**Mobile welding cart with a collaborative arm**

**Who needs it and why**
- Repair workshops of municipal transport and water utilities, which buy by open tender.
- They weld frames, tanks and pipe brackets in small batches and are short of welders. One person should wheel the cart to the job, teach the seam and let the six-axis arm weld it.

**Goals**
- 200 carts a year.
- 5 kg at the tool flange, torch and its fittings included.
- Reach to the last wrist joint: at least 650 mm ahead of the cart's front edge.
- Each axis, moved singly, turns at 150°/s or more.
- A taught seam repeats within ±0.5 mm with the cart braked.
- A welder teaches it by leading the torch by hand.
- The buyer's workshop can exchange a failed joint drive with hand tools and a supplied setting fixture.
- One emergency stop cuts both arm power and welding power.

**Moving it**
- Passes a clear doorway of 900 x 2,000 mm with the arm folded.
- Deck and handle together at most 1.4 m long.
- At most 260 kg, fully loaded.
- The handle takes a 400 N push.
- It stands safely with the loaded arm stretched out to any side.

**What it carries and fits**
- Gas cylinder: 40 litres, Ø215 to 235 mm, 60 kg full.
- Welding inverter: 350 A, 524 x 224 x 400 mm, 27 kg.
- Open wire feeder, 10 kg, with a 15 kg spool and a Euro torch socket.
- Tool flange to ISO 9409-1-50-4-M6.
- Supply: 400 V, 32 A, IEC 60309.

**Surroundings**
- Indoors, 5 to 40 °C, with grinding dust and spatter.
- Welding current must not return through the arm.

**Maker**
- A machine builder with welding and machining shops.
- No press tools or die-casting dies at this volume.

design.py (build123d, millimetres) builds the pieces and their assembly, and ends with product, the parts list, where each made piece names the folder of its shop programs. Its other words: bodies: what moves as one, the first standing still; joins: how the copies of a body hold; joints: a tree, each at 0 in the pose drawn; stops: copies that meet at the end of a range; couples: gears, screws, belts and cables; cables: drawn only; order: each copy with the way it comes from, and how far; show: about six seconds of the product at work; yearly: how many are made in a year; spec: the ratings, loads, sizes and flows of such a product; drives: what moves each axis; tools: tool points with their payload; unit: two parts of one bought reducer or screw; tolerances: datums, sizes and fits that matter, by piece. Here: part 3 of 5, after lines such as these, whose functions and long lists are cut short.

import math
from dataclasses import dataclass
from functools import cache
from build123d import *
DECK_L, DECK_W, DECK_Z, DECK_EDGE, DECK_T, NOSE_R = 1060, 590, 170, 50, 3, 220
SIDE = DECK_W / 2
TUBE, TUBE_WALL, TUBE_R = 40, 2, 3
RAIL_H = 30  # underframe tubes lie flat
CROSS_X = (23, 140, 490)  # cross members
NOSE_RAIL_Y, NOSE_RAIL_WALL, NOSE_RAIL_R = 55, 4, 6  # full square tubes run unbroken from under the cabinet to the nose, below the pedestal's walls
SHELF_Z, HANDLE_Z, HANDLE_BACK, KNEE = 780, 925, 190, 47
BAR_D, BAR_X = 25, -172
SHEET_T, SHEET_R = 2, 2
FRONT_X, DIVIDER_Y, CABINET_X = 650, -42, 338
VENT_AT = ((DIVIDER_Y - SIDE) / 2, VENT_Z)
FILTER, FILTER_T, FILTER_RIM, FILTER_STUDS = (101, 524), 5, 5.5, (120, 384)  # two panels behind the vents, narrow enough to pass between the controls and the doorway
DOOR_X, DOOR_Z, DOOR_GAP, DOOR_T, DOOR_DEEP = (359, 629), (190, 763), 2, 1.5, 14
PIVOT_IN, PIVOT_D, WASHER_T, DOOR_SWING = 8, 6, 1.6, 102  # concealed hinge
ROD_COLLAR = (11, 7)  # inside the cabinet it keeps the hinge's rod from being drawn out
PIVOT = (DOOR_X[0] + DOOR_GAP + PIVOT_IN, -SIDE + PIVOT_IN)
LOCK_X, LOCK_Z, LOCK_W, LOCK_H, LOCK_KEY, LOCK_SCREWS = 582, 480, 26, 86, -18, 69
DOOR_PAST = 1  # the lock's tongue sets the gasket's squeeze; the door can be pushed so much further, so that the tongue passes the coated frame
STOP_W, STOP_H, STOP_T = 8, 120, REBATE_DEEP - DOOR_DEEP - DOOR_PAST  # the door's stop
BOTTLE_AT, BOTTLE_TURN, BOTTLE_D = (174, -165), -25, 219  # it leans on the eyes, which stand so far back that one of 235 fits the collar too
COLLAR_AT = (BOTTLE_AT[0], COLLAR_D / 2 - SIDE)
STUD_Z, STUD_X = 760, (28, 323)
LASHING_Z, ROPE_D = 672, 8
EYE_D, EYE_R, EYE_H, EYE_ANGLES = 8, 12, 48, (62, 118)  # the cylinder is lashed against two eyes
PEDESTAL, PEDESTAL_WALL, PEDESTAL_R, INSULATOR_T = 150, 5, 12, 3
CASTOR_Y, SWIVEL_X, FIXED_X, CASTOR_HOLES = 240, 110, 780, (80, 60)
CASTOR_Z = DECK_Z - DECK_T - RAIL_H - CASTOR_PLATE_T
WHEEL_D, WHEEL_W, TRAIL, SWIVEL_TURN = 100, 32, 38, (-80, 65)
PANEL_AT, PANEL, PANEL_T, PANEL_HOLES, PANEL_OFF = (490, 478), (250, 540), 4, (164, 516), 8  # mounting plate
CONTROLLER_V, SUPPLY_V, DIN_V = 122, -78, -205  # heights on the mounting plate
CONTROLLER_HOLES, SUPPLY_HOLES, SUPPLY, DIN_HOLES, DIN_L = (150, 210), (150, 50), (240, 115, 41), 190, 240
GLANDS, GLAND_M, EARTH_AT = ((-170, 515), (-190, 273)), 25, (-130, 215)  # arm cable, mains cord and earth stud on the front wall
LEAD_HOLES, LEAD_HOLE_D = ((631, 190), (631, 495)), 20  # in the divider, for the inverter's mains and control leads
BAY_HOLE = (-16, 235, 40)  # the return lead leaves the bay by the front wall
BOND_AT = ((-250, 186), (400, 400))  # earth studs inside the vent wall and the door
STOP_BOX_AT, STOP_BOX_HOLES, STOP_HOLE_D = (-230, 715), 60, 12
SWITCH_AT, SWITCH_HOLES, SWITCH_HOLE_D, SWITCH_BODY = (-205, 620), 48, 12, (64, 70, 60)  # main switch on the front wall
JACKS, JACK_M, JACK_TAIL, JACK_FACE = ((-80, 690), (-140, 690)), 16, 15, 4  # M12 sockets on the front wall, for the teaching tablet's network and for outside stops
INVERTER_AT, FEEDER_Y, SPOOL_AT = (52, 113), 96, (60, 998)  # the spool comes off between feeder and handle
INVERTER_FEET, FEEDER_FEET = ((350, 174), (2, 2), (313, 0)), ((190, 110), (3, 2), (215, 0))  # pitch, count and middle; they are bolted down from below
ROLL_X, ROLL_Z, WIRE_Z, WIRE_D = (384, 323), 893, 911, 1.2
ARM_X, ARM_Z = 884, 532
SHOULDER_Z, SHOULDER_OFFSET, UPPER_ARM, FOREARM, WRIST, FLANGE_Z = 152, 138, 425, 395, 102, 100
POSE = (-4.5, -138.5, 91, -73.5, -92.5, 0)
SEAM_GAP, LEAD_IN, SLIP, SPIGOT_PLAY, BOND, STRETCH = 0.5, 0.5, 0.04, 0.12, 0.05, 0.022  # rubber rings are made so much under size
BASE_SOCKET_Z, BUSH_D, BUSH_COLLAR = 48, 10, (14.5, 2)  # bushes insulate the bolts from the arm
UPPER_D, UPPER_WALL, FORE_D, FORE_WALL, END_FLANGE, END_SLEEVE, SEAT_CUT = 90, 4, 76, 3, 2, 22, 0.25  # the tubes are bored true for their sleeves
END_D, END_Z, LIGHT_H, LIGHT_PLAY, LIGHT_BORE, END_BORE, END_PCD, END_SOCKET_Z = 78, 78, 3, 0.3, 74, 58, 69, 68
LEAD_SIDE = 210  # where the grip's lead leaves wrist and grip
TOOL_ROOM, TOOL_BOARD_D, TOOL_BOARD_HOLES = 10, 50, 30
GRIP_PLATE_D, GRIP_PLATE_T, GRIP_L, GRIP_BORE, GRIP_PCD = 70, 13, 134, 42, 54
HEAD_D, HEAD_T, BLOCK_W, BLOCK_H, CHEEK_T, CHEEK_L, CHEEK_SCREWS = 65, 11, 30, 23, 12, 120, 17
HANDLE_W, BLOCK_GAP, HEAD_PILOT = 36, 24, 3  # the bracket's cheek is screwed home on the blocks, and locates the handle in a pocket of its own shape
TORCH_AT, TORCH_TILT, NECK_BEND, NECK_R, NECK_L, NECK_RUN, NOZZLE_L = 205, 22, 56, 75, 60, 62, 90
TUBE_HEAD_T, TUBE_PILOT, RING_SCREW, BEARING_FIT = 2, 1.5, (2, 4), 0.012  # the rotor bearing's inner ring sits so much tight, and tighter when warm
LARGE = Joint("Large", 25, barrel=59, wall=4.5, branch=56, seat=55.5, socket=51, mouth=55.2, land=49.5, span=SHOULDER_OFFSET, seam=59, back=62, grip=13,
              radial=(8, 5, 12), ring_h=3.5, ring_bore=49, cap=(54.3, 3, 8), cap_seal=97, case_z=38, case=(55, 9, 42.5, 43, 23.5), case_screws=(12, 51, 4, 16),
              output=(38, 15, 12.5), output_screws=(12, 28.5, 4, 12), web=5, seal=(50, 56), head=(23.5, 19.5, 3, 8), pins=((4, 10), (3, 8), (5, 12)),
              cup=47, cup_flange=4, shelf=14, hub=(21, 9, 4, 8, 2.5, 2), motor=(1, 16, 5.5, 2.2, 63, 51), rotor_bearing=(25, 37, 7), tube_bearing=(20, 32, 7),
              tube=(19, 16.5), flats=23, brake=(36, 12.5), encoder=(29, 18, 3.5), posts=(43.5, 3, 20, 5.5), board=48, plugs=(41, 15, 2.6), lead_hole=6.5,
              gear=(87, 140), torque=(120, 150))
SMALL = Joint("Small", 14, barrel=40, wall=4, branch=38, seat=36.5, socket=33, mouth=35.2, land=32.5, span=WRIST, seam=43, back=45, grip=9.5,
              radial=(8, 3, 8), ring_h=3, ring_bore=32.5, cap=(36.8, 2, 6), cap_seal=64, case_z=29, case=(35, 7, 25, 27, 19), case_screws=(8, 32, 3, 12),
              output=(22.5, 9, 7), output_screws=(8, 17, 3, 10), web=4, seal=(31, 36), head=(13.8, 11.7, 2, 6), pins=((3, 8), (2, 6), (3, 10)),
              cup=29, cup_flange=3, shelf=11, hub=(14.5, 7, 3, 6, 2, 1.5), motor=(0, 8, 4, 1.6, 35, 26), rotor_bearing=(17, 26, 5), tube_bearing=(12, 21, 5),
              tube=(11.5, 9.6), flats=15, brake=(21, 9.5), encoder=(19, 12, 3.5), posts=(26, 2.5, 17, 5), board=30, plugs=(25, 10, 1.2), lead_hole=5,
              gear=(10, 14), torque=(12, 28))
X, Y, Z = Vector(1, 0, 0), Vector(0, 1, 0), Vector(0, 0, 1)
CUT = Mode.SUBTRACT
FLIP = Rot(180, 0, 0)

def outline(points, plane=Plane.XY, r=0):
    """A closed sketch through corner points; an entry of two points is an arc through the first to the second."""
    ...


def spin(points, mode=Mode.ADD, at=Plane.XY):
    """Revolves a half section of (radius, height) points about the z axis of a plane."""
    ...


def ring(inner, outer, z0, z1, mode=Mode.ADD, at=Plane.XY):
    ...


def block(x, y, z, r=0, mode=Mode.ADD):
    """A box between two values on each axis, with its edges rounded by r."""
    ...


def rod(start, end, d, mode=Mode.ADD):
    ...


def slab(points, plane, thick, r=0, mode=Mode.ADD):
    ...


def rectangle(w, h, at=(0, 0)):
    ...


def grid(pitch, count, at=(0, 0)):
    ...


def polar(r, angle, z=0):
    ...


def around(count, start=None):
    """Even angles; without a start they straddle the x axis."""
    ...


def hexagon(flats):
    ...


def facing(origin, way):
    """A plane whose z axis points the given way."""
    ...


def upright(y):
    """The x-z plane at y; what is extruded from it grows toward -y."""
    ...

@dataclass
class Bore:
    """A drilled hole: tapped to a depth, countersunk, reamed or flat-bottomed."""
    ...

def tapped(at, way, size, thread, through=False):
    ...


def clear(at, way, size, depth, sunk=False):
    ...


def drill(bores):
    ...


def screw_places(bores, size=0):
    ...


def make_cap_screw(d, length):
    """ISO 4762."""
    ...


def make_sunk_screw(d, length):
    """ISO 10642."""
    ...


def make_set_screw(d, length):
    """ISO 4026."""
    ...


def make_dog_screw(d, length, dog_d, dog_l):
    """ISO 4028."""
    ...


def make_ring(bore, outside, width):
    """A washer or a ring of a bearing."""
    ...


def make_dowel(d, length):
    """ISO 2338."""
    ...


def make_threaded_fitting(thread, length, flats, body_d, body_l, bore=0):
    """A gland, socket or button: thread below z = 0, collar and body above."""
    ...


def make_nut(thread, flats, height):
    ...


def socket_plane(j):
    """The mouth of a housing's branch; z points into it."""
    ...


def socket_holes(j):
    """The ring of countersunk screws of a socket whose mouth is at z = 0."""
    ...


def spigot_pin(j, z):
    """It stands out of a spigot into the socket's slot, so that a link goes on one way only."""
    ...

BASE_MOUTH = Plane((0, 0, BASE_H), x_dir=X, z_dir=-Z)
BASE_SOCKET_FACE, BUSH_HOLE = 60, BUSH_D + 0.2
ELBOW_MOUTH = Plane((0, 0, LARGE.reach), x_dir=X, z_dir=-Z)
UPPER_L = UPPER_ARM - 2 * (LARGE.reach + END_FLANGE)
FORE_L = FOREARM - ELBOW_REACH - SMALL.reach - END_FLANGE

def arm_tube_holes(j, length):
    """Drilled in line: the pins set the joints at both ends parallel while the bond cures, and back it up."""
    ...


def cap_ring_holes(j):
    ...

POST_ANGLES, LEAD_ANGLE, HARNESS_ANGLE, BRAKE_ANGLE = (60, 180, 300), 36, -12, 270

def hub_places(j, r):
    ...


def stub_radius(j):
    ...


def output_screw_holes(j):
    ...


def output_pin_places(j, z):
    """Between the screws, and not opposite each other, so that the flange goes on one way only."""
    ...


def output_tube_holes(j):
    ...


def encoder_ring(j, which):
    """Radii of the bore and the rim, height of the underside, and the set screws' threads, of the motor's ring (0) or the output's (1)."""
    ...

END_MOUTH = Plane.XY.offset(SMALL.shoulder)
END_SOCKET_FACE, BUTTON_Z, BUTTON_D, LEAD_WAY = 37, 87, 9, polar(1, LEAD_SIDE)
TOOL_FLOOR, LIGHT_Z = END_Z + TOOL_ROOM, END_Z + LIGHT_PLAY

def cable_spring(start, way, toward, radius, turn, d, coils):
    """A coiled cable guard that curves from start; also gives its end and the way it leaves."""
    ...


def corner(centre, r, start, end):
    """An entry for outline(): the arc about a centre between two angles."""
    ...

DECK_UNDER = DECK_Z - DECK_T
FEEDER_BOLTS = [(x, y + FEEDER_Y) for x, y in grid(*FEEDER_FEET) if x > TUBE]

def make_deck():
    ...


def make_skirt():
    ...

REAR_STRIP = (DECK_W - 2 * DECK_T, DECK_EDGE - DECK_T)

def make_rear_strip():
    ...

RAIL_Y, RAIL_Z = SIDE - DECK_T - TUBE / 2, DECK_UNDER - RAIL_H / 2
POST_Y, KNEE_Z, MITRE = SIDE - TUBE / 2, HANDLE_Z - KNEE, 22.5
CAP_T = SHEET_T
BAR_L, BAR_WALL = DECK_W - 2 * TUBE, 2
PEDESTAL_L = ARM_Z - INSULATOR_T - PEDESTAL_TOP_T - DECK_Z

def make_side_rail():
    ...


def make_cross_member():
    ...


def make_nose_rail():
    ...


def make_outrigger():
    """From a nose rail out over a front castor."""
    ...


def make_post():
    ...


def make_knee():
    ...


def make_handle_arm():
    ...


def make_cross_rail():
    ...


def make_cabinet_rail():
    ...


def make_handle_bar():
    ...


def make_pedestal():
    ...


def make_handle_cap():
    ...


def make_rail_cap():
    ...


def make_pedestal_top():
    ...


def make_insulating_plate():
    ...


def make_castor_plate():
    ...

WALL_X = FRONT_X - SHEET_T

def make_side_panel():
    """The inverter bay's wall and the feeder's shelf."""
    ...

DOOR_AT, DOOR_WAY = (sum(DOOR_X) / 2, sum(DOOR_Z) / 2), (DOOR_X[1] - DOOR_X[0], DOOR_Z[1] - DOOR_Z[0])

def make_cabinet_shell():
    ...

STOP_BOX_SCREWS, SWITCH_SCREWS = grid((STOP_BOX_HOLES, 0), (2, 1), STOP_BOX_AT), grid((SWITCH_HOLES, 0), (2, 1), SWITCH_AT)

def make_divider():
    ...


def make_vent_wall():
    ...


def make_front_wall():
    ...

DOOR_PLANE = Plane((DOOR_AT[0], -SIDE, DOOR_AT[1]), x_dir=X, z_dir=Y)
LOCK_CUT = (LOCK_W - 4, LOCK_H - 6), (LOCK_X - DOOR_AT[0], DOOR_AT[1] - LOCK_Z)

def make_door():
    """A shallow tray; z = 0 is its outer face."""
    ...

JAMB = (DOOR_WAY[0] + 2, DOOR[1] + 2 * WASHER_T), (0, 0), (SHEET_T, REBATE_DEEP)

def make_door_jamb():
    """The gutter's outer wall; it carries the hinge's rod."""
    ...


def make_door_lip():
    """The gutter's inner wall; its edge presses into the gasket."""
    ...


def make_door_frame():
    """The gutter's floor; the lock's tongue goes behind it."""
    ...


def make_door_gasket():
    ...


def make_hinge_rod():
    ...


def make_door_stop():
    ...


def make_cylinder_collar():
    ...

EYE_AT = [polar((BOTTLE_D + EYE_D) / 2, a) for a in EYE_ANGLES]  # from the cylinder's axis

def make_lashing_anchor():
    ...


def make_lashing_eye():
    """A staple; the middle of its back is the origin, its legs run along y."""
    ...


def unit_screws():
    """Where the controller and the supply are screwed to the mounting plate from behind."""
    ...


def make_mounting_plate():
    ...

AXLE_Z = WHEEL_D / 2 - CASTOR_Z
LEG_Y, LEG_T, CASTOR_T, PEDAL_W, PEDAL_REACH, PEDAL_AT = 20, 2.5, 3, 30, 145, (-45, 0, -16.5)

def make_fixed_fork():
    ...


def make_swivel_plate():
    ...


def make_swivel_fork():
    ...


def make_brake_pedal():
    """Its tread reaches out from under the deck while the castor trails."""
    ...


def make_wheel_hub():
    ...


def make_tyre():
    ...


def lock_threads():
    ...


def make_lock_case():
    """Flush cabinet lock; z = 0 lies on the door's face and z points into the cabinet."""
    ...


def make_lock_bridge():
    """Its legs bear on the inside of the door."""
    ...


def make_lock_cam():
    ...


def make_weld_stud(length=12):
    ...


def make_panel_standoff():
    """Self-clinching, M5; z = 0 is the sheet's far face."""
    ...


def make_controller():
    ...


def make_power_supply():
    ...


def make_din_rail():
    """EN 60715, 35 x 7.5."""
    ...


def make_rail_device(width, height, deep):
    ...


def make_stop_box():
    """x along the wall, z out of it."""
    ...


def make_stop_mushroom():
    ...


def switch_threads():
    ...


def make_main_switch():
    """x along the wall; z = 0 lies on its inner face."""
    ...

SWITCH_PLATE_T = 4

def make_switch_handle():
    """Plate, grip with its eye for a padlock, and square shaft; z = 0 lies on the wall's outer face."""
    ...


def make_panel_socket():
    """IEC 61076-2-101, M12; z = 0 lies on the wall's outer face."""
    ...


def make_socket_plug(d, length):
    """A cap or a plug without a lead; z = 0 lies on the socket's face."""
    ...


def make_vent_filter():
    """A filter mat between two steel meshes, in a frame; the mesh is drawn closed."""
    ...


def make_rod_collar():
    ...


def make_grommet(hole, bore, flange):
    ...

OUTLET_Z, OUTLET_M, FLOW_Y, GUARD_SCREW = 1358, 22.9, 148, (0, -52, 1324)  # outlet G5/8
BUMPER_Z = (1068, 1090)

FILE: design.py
def make_gas_cylinder():
    r, wall = BOTTLE_D / 2, 5.7
    with BuildPart() as bottle:
        spin([(0, 14), (r - 30, 0), (r - 8, 0), ((r - 2.3, 2.3), (r, 8)), (r, 1180), ((r - 15, 1238), (56, 1282)), ((45, 1295), (41, 1314)), (41, 1330), (14, 1330), (14, 1290),
              ((r - 31, 1248), (r - wall, 1180)), (r - wall, 30), (0, 30)])
    return bottle.part


def make_cylinder_bumper():
    r, bore = BOTTLE_D / 2, round(BOTTLE_D / 2 * (1 - STRETCH), 1)
    with BuildPart() as bumper:
        spin([(bore, -10), (r + 8, -10), (r + 9, -4), ((r + 12, 0), (r + 9, 4)), (r + 8, 10), (bore, 10)])
    return bumper.part


def lashing_path(out):
    """Round the cylinder and behind both eyes, so far out from them."""
    lift = math.degrees(math.acos((BOTTLE_D - EYE_D) / (BOTTLE_D + EYE_D)))
    (first, second), r, eye = EYE_ANGLES, BOTTLE_D / 2 + out, EYE_D / 2 + out
    arcs = (((0, 0), r, second + lift, 360 + first - lift), (tuple(EYE_AT[0]), eye, first - lift, first + lift),
            ((0, 0), r, first + lift, second - lift), (tuple(EYE_AT[1]), eye, second - lift, second + lift))
    return outline([step for centre, radius, a, b in arcs for step in (corner(centre, radius, a, a)[1], corner(centre, radius, a, b))]).wire()


def make_cylinder_lashing():
    """Three turns of rope, side by side: there is 8.5 between cylinder and anchor."""
    with BuildPart() as rope:
        for z in (-0.9 * ROPE_D, 0, 0.9 * ROPE_D):
            path = Pos(0, 0, z) * lashing_path(ROPE_D / 2)
            with BuildSketch(facing(path @ 0, path % 0)):
                Circle(ROPE_D / 2)
            sweep(path=path)
    return rope.part


def make_valve_guard():
    with BuildPart() as guard:
        spin([(41, 1314), (45, 1314), (45, 1338), ((40, 1346), (29, 1349)), (29, 1402), (25, 1402), (25, 1346), (41, 1334)])
        slab(rectangle(36, 54, (0, 1366)), upright(60), 120, r=10, mode=CUT)
        block((-7, 7), (-60, -43), (1314, 1334))  # clamp ears
        block((-2, 2), (-61, 0), (1300, 1350), mode=CUT)
        drill([clear(Vector(GUARD_SCREW) - X * 7, X, 6, 15)])
    return guard.part


def make_cylinder_valve():
    with BuildPart() as valve:
        spin([(0, 1305), (14, 1305), (14, 1330), (17, 1330), (17, 1372), (14, 1372), (14, 1394), (5, 1394), (5, 1414), (0, 1414)])
        rod((0, 0, OUTLET_Z), (0, 50, OUTLET_Z), OUTLET_M)
    return valve.part


def make_handwheel():
    with BuildPart() as wheel:
        spin([(5, 1404), (32, 1404), (32, 1414), (27, 1420), (0, 1421), (0, 1414), (5, 1414)])
        with Locations((0, 0, 1412)), PolarLocations(39, 8):
            Cylinder(10, 20, mode=CUT)
    return wheel.part


def make_regulator():
    with BuildPart() as body:
        slab([(u, v + OUTLET_Z) for u, v in hexagon(30)], upright(58), 22)
        rod((0, 35, OUTLET_Z), (0, 50, OUTLET_Z), OUTLET_M, CUT)
        rod((0, 58, OUTLET_Z), (0, FLOW_Y, OUTLET_Z), 16)
        spin([(0, -18), (29, -18), (29, 8), (33, 8), (33, 16), (22, 24), (17, 26), (17, 48), (10, 52), (10, 58), (6, 60), (6, 68), (0, 70)], at=facing((0, 98, OUTLET_Z), -X))
        spin([(0, -52), (5, -52), (5, -30), (9, -30), (9, -14), (12, -14), (12, 14), (14, 14), (14, 22), (0, 22)], at=Plane((0, FLOW_Y, OUTLET_Z)))
        rod((0, 98, OUTLET_Z), (0, 98, OUTLET_Z + 45), 12)
        rod((0, 98, OUTLET_Z), (0, 110, OUTLET_Z - 44), 12)  # relief valve
        ring(0, 27, -12, 14, at=facing((0, 98, OUTLET_Z + 66), -X))
        ring(0, 24, 12, 15, CUT, facing((0, 98, OUTLET_Z + 66), -X))
    return body.part


def make_gauge_dial():
    with BuildPart() as dial:
        ring(0, 24, 0, 1)
        with Locations((0, 0, 1)), PolarLocations(19, 11, -45, 270, endpoint=True):
            Box(5, 0.8, 0.6, mode=CUT)
        slab([(-5, 3), (-4, 5), (16, -12)], Plane.XY.offset(1), 0.6)
    return dial.part


def make_flow_tube():
    with BuildPart() as tube:
        spin([(7, 0), (10, 0), (10, 100), ((7, 107), (0, 110)), (0, 107), (7, 100)])
    return tube.part


def make_flow_knob():
    with BuildPart() as knob:
        spin([(0, 12), (6, 12), (6, 20), (14, 20), (13, 42), (0, 43)])
        with Locations((0, 0, 32)), PolarLocations(15.5, 10):
            Cylinder(3, 26, mode=CUT)
    return knob.part


def make_gas_heater():
    with BuildPart() as heater:
        spin([(0, 18), (26, 18), (26, 74), (23, 77), (0, 77)])
    return heater.part


# ---- Inverter: x = 0 is its front, z = 0 the deck

INV_W, INV_L, INV_H, INV_FOOT, INV_BEZEL = 224, 524, 400, 10, 46
INV_SOCKETS, DISPLAYS = ((62, 52), (0, 52), (-66, 38)), ((-50, 130), (-4, 130))
INV_FACE = Plane((0, 0, 232), x_dir=-Y, z_dir=(-(INV_H - 232), 0, 28))


def pan_head(at, d):
    """The head of a screw that belongs to a bought unit."""
    spin([(0, 0), (d / 2, 0), (d / 2, d / 8), ((0.29 * d, 0.275 * d), (0, 0.325 * d))], at=at)


def inverter_section():
    w = INV_W / 2
    return [(-w, INV_FOOT), (w, INV_FOOT), (w, INV_H - 26), (w - 24, INV_H), (24 - w, INV_H), (-w, INV_H - 26)]


def inverter_threads():
    return [Bore(Vector(x, y, 0), Z, 8, 14, flat=True) for x, y in grid(*INVERTER_FEET)]

def make_inverter_case():
    with BuildPart() as case:
        slab(inverter_section(), Plane.YZ.offset(INV_BEZEL), INV_L - INV_BEZEL, r=6)
        with Locations((170, 0, 95)), Locations(Plane.XZ), GridLocations(0, 11, 1, 9), Locations((0, 0, INV_W / 2), (0, 0, -INV_W / 2)):
            Box(150, 5, 6, mode=CUT)  # louvres
        for x, y in grid(*INVERTER_FEET):
            rod((x, y, 0), (x, y, INV_FOOT), 30)
        drill(inverter_threads())
        for side in (1, -1):
            pan_head(facing((INV_L - 17, side * INV_W / 2, 101), side * Y), 8)  # screws of the cover
    return case.part


def make_inverter_front():
    with BuildPart() as front:
        slab(inverter_section(), Plane.YZ, INV_BEZEL, r=6)
        slab([(-1, 232), (0, 232), (28, INV_H), (28, INV_H + 1), (-1, INV_H + 1)], upright(INV_W), 2 * INV_W, mode=CUT)
        slab([(-1, 104), (12, 92), (12, 72), (-1, 66)], upright(INV_W), 2 * INV_W, mode=CUT)
        with Locations((0, 0, 160)), Locations(Plane.YZ), GridLocations(0, 18, 1, 6):
            Box(INV_W - 36, 6, 16, mode=CUT)  # louvres
        slab(rectangle(INV_W - 36, 138, (0, 84)), INV_FACE.offset(-2), 3, r=5, mode=CUT)
        for at in DISPLAYS:
            slab(rectangle(36, 28, at), INV_FACE.offset(-4), 3, r=2, mode=CUT)
        for u, v in grid((26, 22), (5, 2), (-12, 78)):
            slab(rectangle(11, 11, (u, v)), INV_FACE.offset(-2), 1.2, r=2)  # keys
    return front.part


def make_inverter_displays():
    with BuildPart() as glass:
        slab(rectangle(35, 27), Plane.XY, 1.5, r=2)
    return glass.part


def make_inverter_knob():
    with BuildPart() as knob:
        spin([(0, 0), (13, 0), (11, 16), (10, 17), (0, 17)])
    return knob.part


def make_inverter_handle():
    with BuildPart() as handle:
        slab([(-84, 0), (84, 0), (70, 56), (-70, 56)], Plane.YZ, 34, r=6)
        slab([(-58, -8), (58, -8), (52, 32), (-52, 32)], Plane.YZ, 34, r=6, mode=CUT)
    return handle.part


def make_cable_plug(d, length, flutes=0):
    """A twist-lock or multi-pin plug, from its socket at z = 0."""
    with BuildPart() as plug:
        spin([(0, 0), (d / 2 + 2, 0), (d / 2 + 2, 12), (d / 2, 13), (d / 2, 0.7 * length), (d / 3, length), (0, length)])
        if flutes:
            with Locations((0, 0, 6)), PolarLocations(d / 2 + 2, flutes):
                Box(2, 2, 8, mode=CUT)  # grip of the coupling ring
    return plug.part


def make_control_plug():
    with BuildPart() as plug:
        add(make_cable_plug(36, 62, 20))
        for a, z in ((a, z) for a in (50, 130, 230, 310) for z in (22, 38)):
            rod(polar(16, a, z), polar(19, a, z), 4.5)  # screws of the shell
    return plug.part


def make_mains_plug():
    """IEC 60309, 32 A, five poles."""
    with BuildPart() as plug:
        spin([(0, 0), (13, 0), (16, 30), (30, 50), (31.5, 55), (31.5, 170), (29, 170), (29, 130), (0, 130)])
        slab([(v, u) for u, v in hexagon(70)], Plane.XY.offset(60), 65)  # grip
        with Locations((0, 0, 148)), PolarLocations(15, 5):
            Cylinder(3, 36)
    return plug.part


def make_work_clamp():
    with BuildPart() as clamp:
        slab([(0, 0), (150, 0), (150, 9), (62, 12), (150, 34), (148, 43), (50, 34), (0, 16)], upright(13), 26)
        slab([(-1, 6), (34, 7), (34, 16), (-1, 9)], upright(14), 28, mode=CUT)
        rod((52, -15, 20), (52, 15, 20), 8)
    return clamp.part


# ---- Wire feeder: drawn about y = 0, the wire's plane

FEED_BASE, FEED_SIDE, FEED_FRONT = (SHELF_Z + 11, SHELF_Z + 29), 78, 459
SPOOL_D, SPOOL_W, SPOOL_BORE, SPOOL_CORE = 272, 102, 52, 140
SPOOL_PLAY = 0.6  # on its hub, which swells when warm and damp
BRACKET_Y, DRIVE_AT, EURO_M, KNOB_AT = -64, (330, 902), 33, (ROLL_X[0] + 24, 12, 980)
CROSS_BAR_Z, GRIP_X, GRIP_Z = 1066, 262, 1077
LEAD_CLAMP_AT, CLAMP_THREAD = Vector(11, BRACKET_Y - 28.2, 872), tapped((70, BRACKET_Y - 8, 901), Y, 4, 8, True)
BULKHEAD_X, GAS_AT, CONTROL_AT, HEATER_AT = 224, (-52, 891), (-40, 856), (-52, 826)  # the plate that takes the gas valve and two plugs
BULKHEAD = [(-66, FEED_BASE[0] + 1), (-22, FEED_BASE[0] + 1), (-22, 868), (-38, 884), (-38, 912), (-66, 912)]  # it keeps 30 off the live wire, wherever that leaves its coil
INLET_X, TAIL_X, TAIL_Z, COIL_R = 252, 442, WIRE_Z - 32, SPOOL_D / 2 - 14
DRIVE_SCREWS, FOOT_SCREWS = [grid((pitch, 0), (2, 1), (DRIVE_AT[0], -30)) for pitch in (90, 50)]
EURO_BUSH_D, DRIVE_FOOT_Z, FOOT_WEB = 40, FEED_BASE[0] + 23, 6  # bush and foot keep the welding current off the frame
BEAD_X, BEAD_Z, BEAD_W, BASE_SCREW = (60, 96), (826, 950), 12, (365, 798)
LATCH_STUD, HUB_KEY = 14, (20, 5)  # the spool's hub is keyed into its bracket


def frame_threads():
    """For the spool's cover and the carrying strap."""
    return [Bore(Vector(240, y, CROSS_BAR_Z), -Z, 4, 10, flat=True) for y in (-40, 40)] + [Bore(Vector(GRIP_X, FEED_SIDE - 4, GRIP_Z), -Z, 4, 10, flat=True)]


def feeder_foot_threads():
    return [Bore(Vector(x, y - FEEDER_Y, SHELF_Z), Z, 6, 11, flat=True) for x, y in FEEDER_BOLTS]


def plug_nose(at, mode=Mode.ADD):
    """The keyed insert of the control plug, which enters the bulkhead."""
    slab([(6, -6), ((-8.5, 0), (6, 6))], at.offset(-2), 2, mode=mode)


def make_feeder_plug():
    with BuildPart() as plug:
        add(make_cable_plug(26, 36, 16))
        plug_nose(Plane.XY)
    return plug.part


def make_feeder_frame():
    low, high = FEED_BASE
    side = [(FEED_FRONT, high - 4), (FEED_FRONT, 1000), (282, GRIP_Z), (230, GRIP_Z), (230, high - 4)]
    window = [(432, high), (432, 980), (284, 1041), (258, 1016), (258, high)]
    with BuildPart() as frame:
        block((-28, FEED_FRONT), (-FEED_SIDE, FEED_SIDE), (low, high), 3)
        block((-25, FEED_FRONT - 3), (3 - FEED_SIDE, FEED_SIDE - 3), (low + 3, high + 1), mode=CUT)
        for y in (FEED_SIDE + 2, 10 - FEED_SIDE):
            with BuildPart() as cheek:
                slab(side, upright(y), 12, r=14)
                slab(window, upright(y), 12, r=9, mode=CUT)
                chamfer([e for f in cheek.faces().filter_by(Axis.Y) for e in f.edges()], 1.5)
        block((FEED_FRONT - 4, FEED_FRONT - 1), (-FEED_SIDE + 2, FEED_SIDE - 2), (high - 2, 950))
        rod((FEED_FRONT - 5, 0, WIRE_Z), (FEED_FRONT, 0, WIRE_Z), EURO_BUSH_D, CUT)
        block((232, 248), (-FEED_SIDE + 2, FEED_SIDE - 2), (1036, CROSS_BAR_Z), 2)
        drill([clear((x, y, low), Z, 6, 4) for x, y in DRIVE_SCREWS] + frame_threads())
        slab([(24, low + 1), (132, low + 1), (132, 892), (172, 930), (172, 1050), (24, 1050)], upright(BRACKET_Y), 8, r=12)
        slab(rectangle(HUB_KEY[0], HUB_KEY[0], SPOOL_AT), upright(BRACKET_Y), HUB_KEY[1], mode=CUT)
        extrude(outline(rectangle(94, 74, (83, 995)), upright(BRACKET_Y - 8), 10), 1.5, dir=-Y, taper=45)  # pressed panel behind the hub
        for y, mode in ((BRACKET_Y, Mode.ADD), (BRACKET_Y - 8, CUT)):
            with BuildSketch(upright(y)):
                with Locations([(x, sum(BEAD_Z) / 2) for x in BEAD_X]):
                    SlotOverall(BEAD_Z[1] - BEAD_Z[0], BEAD_W, rotation=90)
            extrude(amount=2, dir=Y, taper=45, mode=mode)  # pressed beads
        x, z = BASE_SCREW
        slab([(x - 12, low + 2), (x + 12, low + 2), (x + 20, high - 4), (x - 20, high - 4)], upright(FEED_SIDE), 1.5, mode=CUT)
        pan_head(facing((x, FEED_SIDE - 1.5, z), Y), 7)
        slab(BULKHEAD, Plane.YZ.offset(BULKHEAD_X - 2), 2)
        plug_nose(facing((BULKHEAD_X - 2, *CONTROL_AT), -X), CUT)
        drill([CLAMP_THREAD, Bore(Vector(BULKHEAD_X, *GAS_AT), -X, 12.5, 3)])
        for x, z in ((54, 1016), (112, 1016), (46, 901), (46, 843)):
            slab([(u + x, v + z) for u, v in hexagon(12)], upright(BRACKET_Y - 8), 6)
        for x, y in grid(*FEEDER_FEET):
            spin([(0, SHELF_Z), (11, SHELF_Z), (14, low + 1), (0, low + 1)], at=Plane((x, y, 0)))
        drill(feeder_foot_threads())
    return frame.part


def make_feeder_grip():
    with BuildPart() as grip:
        for w, h, mode in ((44, 26, Mode.ADD), (38, 20, CUT)):
            slab(rectangle(w, h, (GRIP_X, GRIP_Z + 13)), upright(FEED_SIDE + 4), 16, r=h / 2 - 0.5, mode=mode)
        drill([clear((GRIP_X, FEED_SIDE - 4, GRIP_Z + z), -Z, 4, 4) for z in (3, 26)])
    return grip.part


def make_spool_shaft():
    """With its friction hub; z runs from the bracket through the spool."""
    end, r = SPOOL_W / 2 + 0.5, (SPOOL_BORE - SPOOL_PLAY) / 2
    with BuildPart() as shaft:
        spin([(0, BRACKET_Y), (36, BRACKET_Y), (36, -SPOOL_W / 2), (r, -SPOOL_W / 2), (r, end), (6, end), (6, end - LATCH_STUD - 2), (0, end - LATCH_STUD - 2)])
        slab(rectangle(HUB_KEY[0], HUB_KEY[0]), Plane.XY.offset(BRACKET_Y - HUB_KEY[1]), HUB_KEY[1])
    return shaft.part


def make_spool_latch():
    with BuildPart() as latch:
        block((-36, 42), (-4.5, 4.5), (0, 9), 1)
        ring(0, 11, 0, 12)
        ring(0, 6, -LATCH_STUD, 0)
    return latch.part


def make_spool():
    w, r, core = SPOOL_W / 2, SPOOL_D / 2, SPOOL_CORE / 2
    with BuildPart() as spool:
        half = [(core - 4, w), (core, w), (core, w - 3), (r - 3, w - 3), (r - 3, w), (r, w), (r, w - 6), (core, w - 6)]
        spin(half + [(u, -z) for u, z in half[::-1]])
        ring(SPOOL_BORE / 2, SPOOL_BORE / 2 + 4, -w, w)
        with PolarLocations(48, 6):
            Box(38, 3, SPOOL_W - 10)
        with Locations((0, 0, w - 1.75), (0, 0, 1.75 - w)), PolarLocations((r + core) / 2 - 1.5, 36):
            Box(r - core - 1, 2, 3)
    return spool.part


def make_wire_coil():
    with BuildPart() as coil:
        ring(SPOOL_CORE / 2, COIL_R, 6 - SPOOL_W / 2, SPOOL_W / 2 - 6)
    return coil.part


def make_spool_cover():
    r, at, z = SPOOL_D / 2 + 3, SPOOL_AT, CROSS_BAR_Z
    over, tip = corner(at, r, 140, 52)[1], (at[0] - 158, at[1] + 26)
    with BuildPart() as cover:
        slab([(248, z), (228, z), over, corner(at, r, 52, 140), tip, (tip[0] - 1.2, tip[1] + 1),
              corner(at, r + 1.5, 140, 140)[1], corner(at, r + 1.5, 140, 52), (228, z + 1.5), (248, z + 1.5)], upright(SPOOL_W / 2 - 1), SPOOL_W - 2)
        drill([clear(b.at + Z * 1.5, -Z, 4, 2) for b in frame_threads()[:2]])
    return cover.part


def drive_threads():
    return [Bore(Vector(x, y, FEED_BASE[0] + 3), Z, 6, 12, flat=True) for x, y in DRIVE_SCREWS]


def drive_stand(low, high):
    block((DRIVE_AT[0] - 62, DRIVE_AT[0] + 62), (-44, -15), (low, high))


def stand_threads():
    return [Bore(Vector(x, y, DRIVE_FOOT_Z), Z, 6, 12, flat=True) for x, y in FOOT_SCREWS]


def make_drive_foot():
    """The screws that hold the drive on it lie deep, clear of the frame."""
    with BuildPart() as foot:
        drive_stand(FEED_BASE[0] + 3, DRIVE_FOOT_Z)
        drill(drive_threads() + [clear(b.at, -Z, 6, FOOT_WEB + 1) for b in stand_threads()])
        drill([Bore(Vector(x, y, FEED_BASE[0] + 3), Z, 11, DRIVE_FOOT_Z - FOOT_WEB - FEED_BASE[0] - 3, flat=True) for x, y in FOOT_SCREWS])
    return foot.part


def make_feed_drive():
    """Flat motor and spur gearbox, with the plate of the rolls."""
    with BuildPart() as drive:
        spin([(0, 0), (68, 0), (68, 5), (64, 5), (64, 24), (74, 24), (74, 32), (70, 32), (70, 42), (30, 47), (0, 47)], at=facing((DRIVE_AT[0], -16, DRIVE_AT[1]), -Y))
        drive_stand(DRIVE_FOOT_Z, FEED_BASE[1] + 36)
        drill(stand_threads())
        slab([(428, 922), (428, 868), (410, 846), (290, 846), (278, 868), (278, 922)], upright(-8), 6, r=10)
        slab([(423, 884), (423, 870), (407, 851), (293, 851), (283, 869), (283, 884)], upright(-8), 1.5, r=6, mode=CUT)  # the plate's rim stands proud
        for at in ((400, -9.5, 862), (306, -9.5, 862), (sum(ROLL_X) / 2, -16, 936)):  # its screws
            ring(0, 8, 0, 1.5, at=facing(at, Y))
            pan_head(facing(Vector(at) + Y * 1.5, Y), 8)
        for a in (0, 45, 135, 180, 225, 315):  # lugs and screws of the motor's housing
            at = Vector(DRIVE_AT[0], -21, DRIVE_AT[1]) + (X * 68).rotate(Axis.Y, a)
            rod(at - Y * 4, at - Y * 19, 10)
            rod(at - Y, at - Y * 4, 6)
        block((300, 400), (-16, -14), (860, 915))
        for x in (420, sum(ROLL_X) / 2, 287):
            block((x - 6, x + 6), (-8, 9), (WIRE_Z - 9, WIRE_Z + 7), 2)  # guides
        for x, way in zip(ROLL_X, (1, -1)):  # pressure arms with their rolls
            slab([(x + way * u, z) for u, z in ((-8, 922), (38, 926), (40, 946), (18, 950), (20, 990), (4, 990), (2, 946), (-8, 940))], upright(16), 7, r=4)
            rod((x, -7, WIRE_Z + 17.6), (x, 8, WIRE_Z + 17.6), 34)
            rod((x, 0, WIRE_Z + 17.6), (x, 20, WIRE_Z + 17.6), 13)
            rod((x + way * 32, -8, 934), (x + way * 32, 19, 934), 11)
            block((x + way * 32 - 7, x + way * 32 + 7), (-14, -8), (918, 941))
        rod((ROLL_X[1] - 24, *KNOB_AT[1:]), Vector(KNOB_AT) + X * 16, 8)
        rod((INLET_X, 0, WIRE_Z), (283, 0, WIRE_Z), 7)
    return drive.part


def make_feed_roll():
    with BuildPart() as roll:
        spin([(0, -8), (17.4, -8), (17.4, -0.7), (16.8, 0), (17.4, 0.7), (17.4, 6), (13, 6), (13, 24), (11, 26), (0, 26)])
        with Locations((0, 0, 18)), PolarLocations(15, 6):
            Cylinder(3.5, 18, mode=CUT)
    return roll.part


def make_pressure_knob():
    with BuildPart() as knob:
        spin([(4, 0), (16, 0), (16, 36), (13, 44), (0, 44), (0, 20), (4, 20)])
    return knob.part


def make_euro_bush():
    r = EURO_BUSH_D / 2
    with BuildPart() as bush:
        spin([(EURO_M / 2, -7), (r + 5, -7), (r + 5, -4), (r, -4), (r, -1), (EURO_M / 2, -1)], at=facing((FEED_FRONT, 0, WIRE_Z), X))
    return bush.part


def make_euro_socket():
    """Brass centre of the Euro connector, with the gas tail and the stud of the welding lead."""
    with BuildPart() as socket:
        rod((429, 0, WIRE_Z), (FEED_FRONT - 7, 0, WIRE_Z), 22)
        rod((FEED_FRONT - 7, 0, WIRE_Z), (FEED_FRONT + 11, 0, WIRE_Z), EURO_M)
        rod((TAIL_X, 0, TAIL_Z), (TAIL_X, 0, WIRE_Z + 24), 12)
        rod((TAIL_X - 3, -20, WIRE_Z), (TAIL_X - 3, 0, WIRE_Z), 16)
    return socket.part


def make_gas_valve():
    """Its inlet passes through the bulkhead, its outlet points down."""
    with BuildPart() as valve:
        block((0, 24), (-11, 11), (-11, 11), 2)
        block((1, 25), (-13, 13), (12, 40), 3)  # coil
        rod((12, 0, -26), (12, 0, 13), 10)
        rod((0, 0, 0), (-14, 0, 0), 12)
        rod((-14, 0, 0), (-30, 0, 0), 9)
    return valve.part


EURO_L, PLUG_L = 132, 128


def make_euro_nut():
    with BuildPart() as nut:
        spin([(EURO_M / 2, 0), (29, 0), (29, 8), (23, 10), (22, 62), (29, 62), (29, 70), (26, 72), (26, 120), (22, EURO_L), (0, EURO_L), (0, 14), (EURO_M / 2, 14)])
        with Locations((0, 0, 96)), PolarLocations(26, 8):
            Box(5, 4, 46)
    return nut.part


def make_torch_plug():
    """Two shells, screwed together across y."""
    section = [(27, 0), (28, 14), (25, 20), (23, PLUG_L - 34), (26, PLUG_L - 22), (18, PLUG_L)]
    screws = [(0, 21, 32), *[(s * x, 11, z) for s in (1, -1) for x, z in ((21, 12), (19, PLUG_L - 22))]]
    with BuildPart() as plug:
        spin([(0, 0), *section, (0, PLUG_L)])
        with BuildPart(mode=CUT):  # seam
            block((-30, 30), (-0.3, 0.3), (0, PLUG_L))
            spin([(0, 0), *[(r - 0.6, z) for r, z in section], (0, PLUG_L)], CUT)
        for side in (1, -1):
            slab(rectangle(14, 36, (0, 58)), upright(side * 25 + 2.5), 5, r=2, mode=CUT)  # field for the label
            drill([Bore(Vector(x, side * y, z), side * Y, 7, 20, flat=True) for x, y, z in screws])
    return plug.part


@cache
def plug_spring():
    return cable_spring(Vector(0, 0, 0), X, -Z, 150, 56, 30, 14)


def make_plug_spring():
    with BuildPart() as part:
        add(plug_spring()[0])
    return part.part


def make_lead_clamp():
    with BuildPart() as clamp:
        ring(18, 20, 0, 70, at=facing(LEAD_CLAMP_AT, X))
        block((CLAMP_THREAD.at.X - 10, CLAMP_THREAD.at.X + 10), (BRACKET_Y - 10, BRACKET_Y - 8), (LEAD_CLAMP_AT.Z, CLAMP_THREAD.at.Z + 7))
        drill([clear(CLAMP_THREAD.at - Y * 2, Y, 4, 3)])
    return clamp.part


# ---- Where the links stand

AHEAD = polar(1, POSE[0])
RIGHT = AHEAD.cross(Z)


def lean(angle):
    """A direction in the arm's plane, so many degrees above ahead."""
    return AHEAD * math.cos(math.radians(angle)) + Z * math.sin(math.radians(angle))


UPPER_WAY, FORE_WAY, WRIST_WAY = lean(-POSE[1]), lean(-sum(POSE[1:3])), lean(-sum(POSE[1:4]) - 90)
TOOL_WAY = lean(-sum(POSE[1:4])) * math.sin(math.radians(POSE[4])) + RIGHT * math.cos(math.radians(POSE[4]))
BASE = Pos(ARM_X, 0, ARM_Z)
SHOULDER_AT = Vector(ARM_X, 0, ARM_Z + SHOULDER_Z)
ELBOW_AT = SHOULDER_AT + UPPER_WAY * UPPER_ARM
WRIST_AT = ELBOW_AT + FORE_WAY * FOREARM
HAND_AT = WRIST_AT + (RIGHT + WRIST_WAY) * WRIST
SIZES = (LARGE,) * 3 + (SMALL,) * 3
HOUSINGS = [Plane(at, x_dir=branch, z_dir=output).location for at, branch, output in (
    (SHOULDER_AT, RIGHT, -Z),
    (SHOULDER_AT + RIGHT * SHOULDER_OFFSET, UPPER_WAY, -RIGHT),
    (ELBOW_AT + RIGHT * SHOULDER_OFFSET, -UPPER_WAY, -RIGHT),
    (WRIST_AT, -FORE_WAY, RIGHT),
    (WRIST_AT + RIGHT * WRIST, -RIGHT, WRIST_WAY),
    (HAND_AT, -WRIST_WAY, TOOL_WAY))]
BRANCHES = [at * socket_plane(j).location for at, j in zip(HOUSINGS, SIZES)]
ELBOW = Plane(ELBOW_AT, x_dir=FORE_WAY, z_dir=RIGHT).location
HAND = Plane(HAND_AT, x_dir=WRIST_WAY, z_dir=TOOL_WAY).location * Rot(0, 0, POSE[5])
SOCKETS = [BASE * BASE_MOUTH.location, BRANCHES[0], ELBOW * ELBOW_MOUTH.location, BRANCHES[4], BRANCHES[5], HAND * END_MOUTH.location]
OUTPUTS = [at * Pos(0, 0, -j.shoulder) for at, j in zip(SOCKETS, SIZES)]
UPPER_ENDS, FORE_END = BRANCHES[1:3], BRANCHES[3]
UPPER_TUBE, FORE_TUBE = [at * FLIP * Pos(0, 0, END_FLANGE) for at in (UPPER_ENDS[0], FORE_END)]
CROSS_PINS = [at * facing(b.at, b.way).location for at, j, length in ((UPPER_TUBE, LARGE, UPPER_L), (FORE_TUBE, SMALL, FORE_L)) for b in arm_tube_holes(j, length)]
TOOL = HAND * Pos(0, 0, FLANGE_Z)
BRACKET = TOOL * Pos(0, 0, GRIP_L)
CHEEKS = [BRACKET * Plane((0, y, HEAD_T + CHEEK_L / 2), x_dir=X, z_dir=y * Y).location for y in (BLOCK_GAP / 2, -BLOCK_GAP / 2)]
TORCH = TOOL * Pos(0, 0, TORCH_AT) * Rot(0, -TORCH_TILT, 0)


def in_housings(j, shape, places=(Location(),)):
    return [at * place * shape for at, size in zip(HOUSINGS, SIZES) if size is j for place in places]


def on_outputs(j, shape, places=(Location(),)):
    return [at * place * shape for at, size in zip(OUTPUTS, SIZES) if size is j for place in places]


def in_sockets(j, sockets):
    screw = make_sunk_screw(*j.radial[1:])
    return [at * place * screw for at in sockets for place in screw_places(socket_holes(j), j.radial[1])]


def cap_place(j):
    return Pos(0, 0, -j.back) * FLIP


def cap_screws(j):
    return in_housings(j, make_sunk_screw(*j.cap[1:]), [cap_place(j) * p for p in screw_places(cap_ring_holes(j), j.cap[1])])


def case_screws(j):
    count, r, size, length = j.case_screws
    return in_housings(j, make_cap_screw(size, length), [Pos(polar(r, a, j.case_z + j.case[1] - size - 0.2)) for a in around(count)])


def output_screws(j):
    return on_outputs(j, make_cap_screw(*j.output_screws[2:]), screw_places(output_screw_holes(j)))


def output_pins(j):
    return on_outputs(j, make_dowel(*j.pins[2]), [Pos(p) for p in output_pin_places(j, j.seam + j.web - j.pins[2][1])])


def set_screws(j):
    _, _, size, length, dog_d, dog_l = j.hub
    return in_housings(j, make_dog_screw(size, length, dog_d, dog_l), [facing(at, -way).location for at, way in hub_places(j, stub_radius(j) + length - dog_l)])


def tube_screws(j):
    return on_outputs(j, make_cap_screw(*j.head[2:]), screw_places(output_tube_holes(j)))


def ring_screw_places(j, which):
    return [facing(b.at + b.way * (b.depth - 0.2 - RING_SCREW[1]), -b.way).location for b in encoder_ring(j, which)[3]]


def spigot_pins(j, ends):
    pin = make_dowel(*j.pins[0])
    return on_outputs(j, pin, [spigot_pin(j, j.shoulder)]) + [at * spigot_pin(j, 0) * pin for at in ends]


def board_place(j):
    return [Pos(0, 0, j.board_z) * FLIP]


def post_places(j, z):
    return [Pos(polar(j.posts[0], a, z)) * FLIP for a in POST_ANGLES]


def rotor_bearing_place(j):
    return [Pos(0, 0, j.floor_z - j.rotor_bearing[2])]


def tube_bearing_place(j):
    return [Pos(0, 0, j.input_z - 0.5 - j.tube_bearing[2])]


BOARD_SCREW_L, SPACER_H = 6, 5
TOOL_BOARD_Z = TOOL_FLOOR - SPACER_H
TOOL_BOARD_SCREWS = [Pos(x, 0, 0) for x in (-TOOL_BOARD_HOLES / 2 - 4, TOOL_BOARD_HOLES / 2 + 4)]
BASE_SOCKET = BASE * facing((2 - BASE_SOCKET_FACE, 0, BASE_SOCKET_Z), -X).location
END_SOCKET = HAND * facing(polar(END_SOCKET_FACE, LEAD_SIDE, END_SOCKET_Z), LEAD_WAY).location

# ---- Where the cart's pieces stand

SIDES = (-1, 1)
SWIVELS = [Pos(SWIVEL_X, s * CASTOR_Y, CASTOR_Z) for s in SIDES]
FORKS = [at * Rot(0, 0, turn) for at, turn in zip(SWIVELS, SWIVEL_TURN)]
FIXED = [Pos(FIXED_X, s * CASTOR_Y, CASTOR_Z) for s in SIDES]
AXLES = [at * Pos(x, 0, AXLE_Z) * Rot(90, 0, 0) for at, x in zip(FORKS + FIXED, (-TRAIL, -TRAIL, 0, 0))]
LOCK = DOOR_PLANE.location * Pos(*LOCK_CUT[1], 0)
PLATE = Plane((PANEL_AT[0], DIVIDER_Y - PANEL_OFF, PANEL_AT[1]), x_dir=X, z_dir=-Y).location
BREAKER_U, CONTACTOR_U, FUSE_U, WELDER_U, TERMINALS_U = -97, (-54, -7), 26, 60, 100
SWITCH = Plane((FRONT_X, *SWITCH_AT), x_dir=Y, z_dir=X).location
VENT = Plane((CABINET_X + SHEET_T, *VENT_AT), x_dir=Y, z_dir=X).location
FILTER_PLACES = [VENT * Pos(u, v) for u, v in grid(FILTER_STUDS, (2, 2))]
HINGE_COLLAR = Pos(*PIVOT, DOOR_AT[1] + JAMB[0][1] / 2 + SHEET_T) * Rot(0, 0, 45)
STOP_BOX = Plane((FRONT_X, *STOP_BOX_AT), x_dir=Y, z_dir=X).location
NETWORK, SAFETY = [facing((FRONT_X, *at), X).location for at in JACKS]
BOTTLE = Pos(*BOTTLE_AT, DECK_Z) * Rot(0, 0, BOTTLE_TURN)
INVERTER = Pos(*INVERTER_AT, DECK_Z)
FEEDER = Pos(0, FEEDER_Y, 0)
SPOOL = FEEDER * Plane((SPOOL_AT[0], 0, SPOOL_AT[1]), x_dir=X, z_dir=Y).location
ROLLS = [FEEDER * facing((x, 0, ROLL_Z), Y).location for x in ROLL_X]
EURO = FEEDER * facing((FEED_FRONT - 1, 0, WIRE_Z), X).location
PLUG_SPRING = FEEDER * Pos(FEED_FRONT - 1 + EURO_L + PLUG_L, 0, WIRE_Z)
WORK_CLAMP = Plane((1030, -138, DECK_Z), x_dir=polar(1, 190), z_dir=Z).location
MAINS_PLUG = Plane((705, 10, DECK_Z + 35), x_dir=Z, z_dir=Y).location
EARTH_STUDS = [facing(at, out).location for at, out in (((WALL_X, *EARTH_AT), -X), ((CABINET_X + SHEET_T, *BOND_AT[0]), X), ((BOND_AT[1][0], DOOR_T - SIDE, BOND_AT[1][1]), Y))]
LASHING, GAS_VALVE = Pos(*BOTTLE_AT, LASHING_Z), FEEDER * Pos(BULKHEAD_X, *GAS_AT)
CONTROL_PLUG, HEATER_PLUG = [FEEDER * facing((BULKHEAD_X - 2, *at), -X).location for at in (CONTROL_AT, HEATER_AT)]
PLUGS = [INVERTER * facing((0, y, z), -X).location for y, z in INV_SOCKETS]


def along(at, width_way, way):
    return Plane(at, x_dir=width_way, z_dir=way).location


if __name__ == "__main__":
    assembly = Compound(children=[
        make_deck(),  # Deck-1
        make_skirt(),  # Skirt-1
        along((0, 0, DECK_UNDER - REAR_STRIP[1] / 2), Y, X) * make_rear_strip(),  # Rear strip-1
        *[along((DECK_T, s * RAIL_Y, RAIL_Z), Y, X) * make_side_rail() for s in SIDES],  # Side rail
        *[along((x, TUBE / 2 - RAIL_Y, RAIL_Z), X, Y) * make_cross_member() for x in CROSS_X],  # Cross member
        *[along((CROSS_X[-1] + TUBE / 2, s * NOSE_RAIL_Y, DECK_UNDER - TUBE / 2), Y, X) * make_nose_rail() for s in SIDES],  # Nose rail
        *[along((FIXED_X, s * (NOSE_RAIL_Y + TUBE / 2), RAIL_Z), X, s * Y) * make_outrigger() for s in SIDES],  # Outrigger
        *[at * make_castor_plate() for at in SWIVELS + FIXED],  # Castor plate
        *[Pos(TUBE / 2, s * POST_Y, DECK_Z) * make_post() for s in SIDES],  # Post
        *[along((TUBE / 2, s * POST_Y, KNEE_Z), X + Z, Z - X) * make_knee() for s in SIDES],  # Knee

        *[along((TUBE / 2 - KNEE, s * POST_Y, HANDLE_Z), Z, -X) * make_handle_arm() for s in SIDES],  # Handle arm
        *[along((-HANDLE_BACK, s * POST_Y, HANDLE_Z), Y, X) * make_handle_cap() for s in SIDES],  # Handle cap
        along((BAR_X, -BAR_L / 2, HANDLE_Z), X, Y) * make_handle_bar(),  # Handle bar-1
        along((TUBE / 2, TUBE - SIDE, SHELF_Z - TUBE / 2), X, Y) * make_cross_rail(),  # Cross rail-1
        along((CABINET_X - RAIL_H / 2, CAP_T - SIDE, SHELF_Z - TUBE / 2), Z, Y) * make_cabinet_rail(),  # Cabinet rail-1
        along((CABINET_X - RAIL_H / 2, -SIDE, SHELF_Z - TUBE / 2), Z, Y) * make_rail_cap(),  # Rail cap-1
        along((DECK_L - NOSE_R, -RAIL_Y, RAIL_Z), Y, X) * make_rail_cap(),  # Rail cap-2
        along((DECK_L - NOSE_R, RAIL_Y, RAIL_Z), Y, X) * make_rail_cap(),  # Rail cap-3
        *[facing((x, -SIDE, STUD_Z), -Y).location * make_weld_stud() for x in STUD_X],  # Chain stud
        make_side_panel(),  # Side panel-1
        make_divider(),  # Divider-1
        make_cabinet_shell(),  # Cabinet shell-1
        make_vent_wall(),  # Vent wall-1
        make_front_wall(),  # Front wall-1
        DOOR_PLANE.location * make_door_jamb(),  # Door jamb-1
        DOOR_PLANE.location * make_door_frame(),  # Door frame-1
        DOOR_PLANE.location * make_door_lip(),  # Door lip-1
        along((DOOR_X[1] - STOP_W / 2, DOOR_DEEP + DOOR_PAST - SIDE, LOCK_Z + LOCK_KEY), X, Y) * make_door_stop(),  # Door stop-1
        Pos(*COLLAR_AT, DECK_Z) * Rot(0, 0, 90) * make_cylinder_collar(),  # Cylinder collar-1
        make_lashing_anchor(),  # Lashing anchor-1
        *[LASHING * Pos(at) * make_lashing_eye() for at in EYE_AT],  # Lashing eye
        Pos(ARM_X, 0, DECK_Z) * make_pedestal(),  # Pedestal-1
        Pos(ARM_X, 0, DECK_Z + PEDESTAL_L) * make_pedestal_top(),  # Pedestal top-1
        BASE * Pos(0, 0, -INSULATOR_T) * make_insulating_plate(),  # Insulating plate-1
        DOOR_PLANE.location * make_door(),  # Door-1
        DOOR_PLANE.location * make_door_gasket(),  # Door gasket-1
        Pos(*PIVOT, SHELF_Z) * make_hinge_rod(),  # Hinge rod-1
        HINGE_COLLAR * make_rod_collar(),  # Rod collar-1
        HINGE_COLLAR * facing((PIVOT_D / 2 + 3, 0, ROD_COLLAR[1] / 2), X).location * make_set_screw(3, 3),  # Collar screw-1
        *[at * make_weld_stud(10) for at in FILTER_PLACES],  # Filter stud
        *[VENT * Pos(u, v) * make_vent_filter() for u, v in grid(FILTER_STUDS, (2, 1))],  # Vent filter
        *[at * Pos(0, 0, FILTER_T) * make_nut(6, 10, 3) for at in FILTER_PLACES],  # Filter nut
        Pos(*PIVOT, DOOR_AT[1] - JAMB[0][1] / 2) * make_ring(6.4, 12, WASHER_T),  # Hinge washer-1
        LOCK * make_lock_case(),  # Lock case-1
        LOCK * Pos(0, -LOCK_KEY, 0) * Rot(0, 0, -90) * make_lock_cam(),  # Lock cam-1
        *[LOCK * Pos(0, b.at.Y, 0) * make_lock_bridge() for b in lock_threads()],  # Lock bridge
        *[LOCK * Pos(b.at + Z * 2.5) * make_cap_screw(3, 8) for b in lock_threads()],  # Lock screw
        *[at * make_swivel_plate() for at in SWIVELS],  # Swivel plate
        *[at * make_swivel_fork() for at in FORKS],  # Swivel fork
        *[at * make_brake_pedal() for at in FORKS],  # Brake pedal
        *[at * make_wheel_hub() for at in AXLES[:2]],  # Rear hub
        *[at * make_tyre() for at in AXLES[:2]],  # Rear tyre
        *[at * make_fixed_fork() for at in FIXED],  # Fixed fork
        *[at * make_wheel_hub() for at in AXLES[2:]],  # Front hub
        *[at * make_tyre() for at in AXLES[2:]],  # Front tyre
        *[at * Pos(x, y, -CASTOR_T) * FLIP * make_cap_screw(8, 12) for at in SWIVELS + FIXED for x, y in grid(CASTOR_HOLES, (2, 2))],  # Castor bolt
        *[PLATE * Pos(u, v, -PANEL_OFF - SHEET_T) * make_panel_standoff() for u, v in grid(PANEL_HOLES, (2, 2))],  # Plate standoff
        PLATE * make_mounting_plate(),  # Mounting plate-1
        *[PLATE * Pos(u, v, PANEL_T) * make_cap_screw(5, 10) for u, v in grid(PANEL_HOLES, (2, 2))],  # Plate screw
        PLATE * Pos(0, CONTROLLER_V, PANEL_T) * make_controller(),  # Controller-1
        PLATE * Pos(0, SUPPLY_V, PANEL_T) * make_power_supply(),  # Power supply-1
        *[PLATE * Pos(u, v, 0) * FLIP * make_cap_screw(4, 8) for u, v in unit_screws()],  # Unit screw
        PLATE * Pos(0, DIN_V, PANEL_T) * make_din_rail(),  # DIN rail-1
        *[PLATE * Pos(u, DIN_V, PANEL_T + 1) * make_cap_screw(4, 6) for u in (-DIN_HOLES / 2, DIN_HOLES / 2)],  # Rail screw
        PLATE * Pos(BREAKER_U, DIN_V, PANEL_T) * make_rail_device(36, 82, 72),  # Breaker-1
        *[PLATE * Pos(u, DIN_V, PANEL_T) * make_rail_device(45, 76, 84) for u in CONTACTOR_U],  # Contactor
        PLATE * Pos(FUSE_U, DIN_V, PANEL_T) * make_rail_device(17.5, 76, 72),  # Arm fuse-1
        PLATE * Pos(WELDER_U, DIN_V, PANEL_T) * make_rail_device(45, 76, 84),  # Welder contactor-1
        PLATE * Pos(TERMINALS_U, DIN_V, PANEL_T) * make_rail_device(31, 56, 46),  # Terminals-1
        SWITCH * Pos(0, 0, -SHEET_T) * make_main_switch(),  # Main switch-1
        SWITCH * make_switch_handle(),  # Switch handle-1
        *[SWITCH * Pos(b.at + Z * SWITCH_PLATE_T) * make_cap_screw(4, 16) for b in switch_threads()],  # Switch screw
        STOP_BOX * make_stop_box(),  # Stop box-1
        STOP_BOX * Pos(-26, 0, 0) * make_stop_mushroom(),  # Stop button-1
        *[facing((WALL_X, y, z), -X).location * make_cap_screw(4, 10) for y, z in STOP_BOX_SCREWS],  # Stop box screw
        *[facing((FRONT_X, y, z), X).location * make_threaded_fitting(GLAND_M, 9, 30, 29, 26, 15) for y, z in GLANDS],  # Gland
        *[facing((WALL_X, y, z), -X).location * make_nut(GLAND_M, 32, 6) for y, z in GLANDS],  # Gland nut
        NETWORK * make_panel_socket(),  # Network socket-1
        SAFETY * make_panel_socket(),  # Safety socket-1
        *[at * Pos(0, 0, -SHEET_T) * FLIP * make_nut(JACK_M, 19, 3) for at in (NETWORK, SAFETY)],  # Socket nut
        NETWORK * Pos(0, 0, JACK_FACE) * make_socket_plug(16, 8),  # Socket cap-1
        SAFETY * Pos(0, 0, JACK_FACE) * make_socket_plug(19, 30),  # Bridging plug-1
        *[at * make_weld_stud() for at in EARTH_STUDS],  # Earth stud
        *[at * Pos(0, 0, 0.8) * make_ring(6.4, 11, WASHER_T) for at in EARTH_STUDS],  # Earth washer
        *[at * Pos(0, 0, 0.8 + WASHER_T) * make_nut(6, 10, 5.2) for at in EARTH_STUDS],  # Earth nut
        MAINS_PLUG * make_mains_plug(),  # Mains plug-1
        *[facing((x, DIVIDER_Y, z), Y).location * make_grommet(LEAD_HOLE_D, 15, 22) for x, z in LEAD_HOLES],  # Divider grommet
        facing((WALL_X, *BAY_HOLE[:2]), X).location * make_grommet(BAY_HOLE[2], 32, 48),  # Bay grommet-1
        facing((WALL_X, *STOP_BOX_AT), X).location * make_grommet(STOP_HOLE_D, 8, 14),  # Stop grommet-1

        BOTTLE * make_gas_cylinder(),  # Gas cylinder-1
        *[BOTTLE * Pos(0, 0, z) * make_cylinder_bumper() for z in BUMPER_Z],  # Cylinder bumper
        LASHING * make_cylinder_lashing(),  # Cylinder lashing-1
        BOTTLE * make_valve_guard(),  # Valve guard-1
        BOTTLE * facing(Vector(GUARD_SCREW) - X * 7, -X).location * make_cap_screw(6, 20),  # Guard screw-1
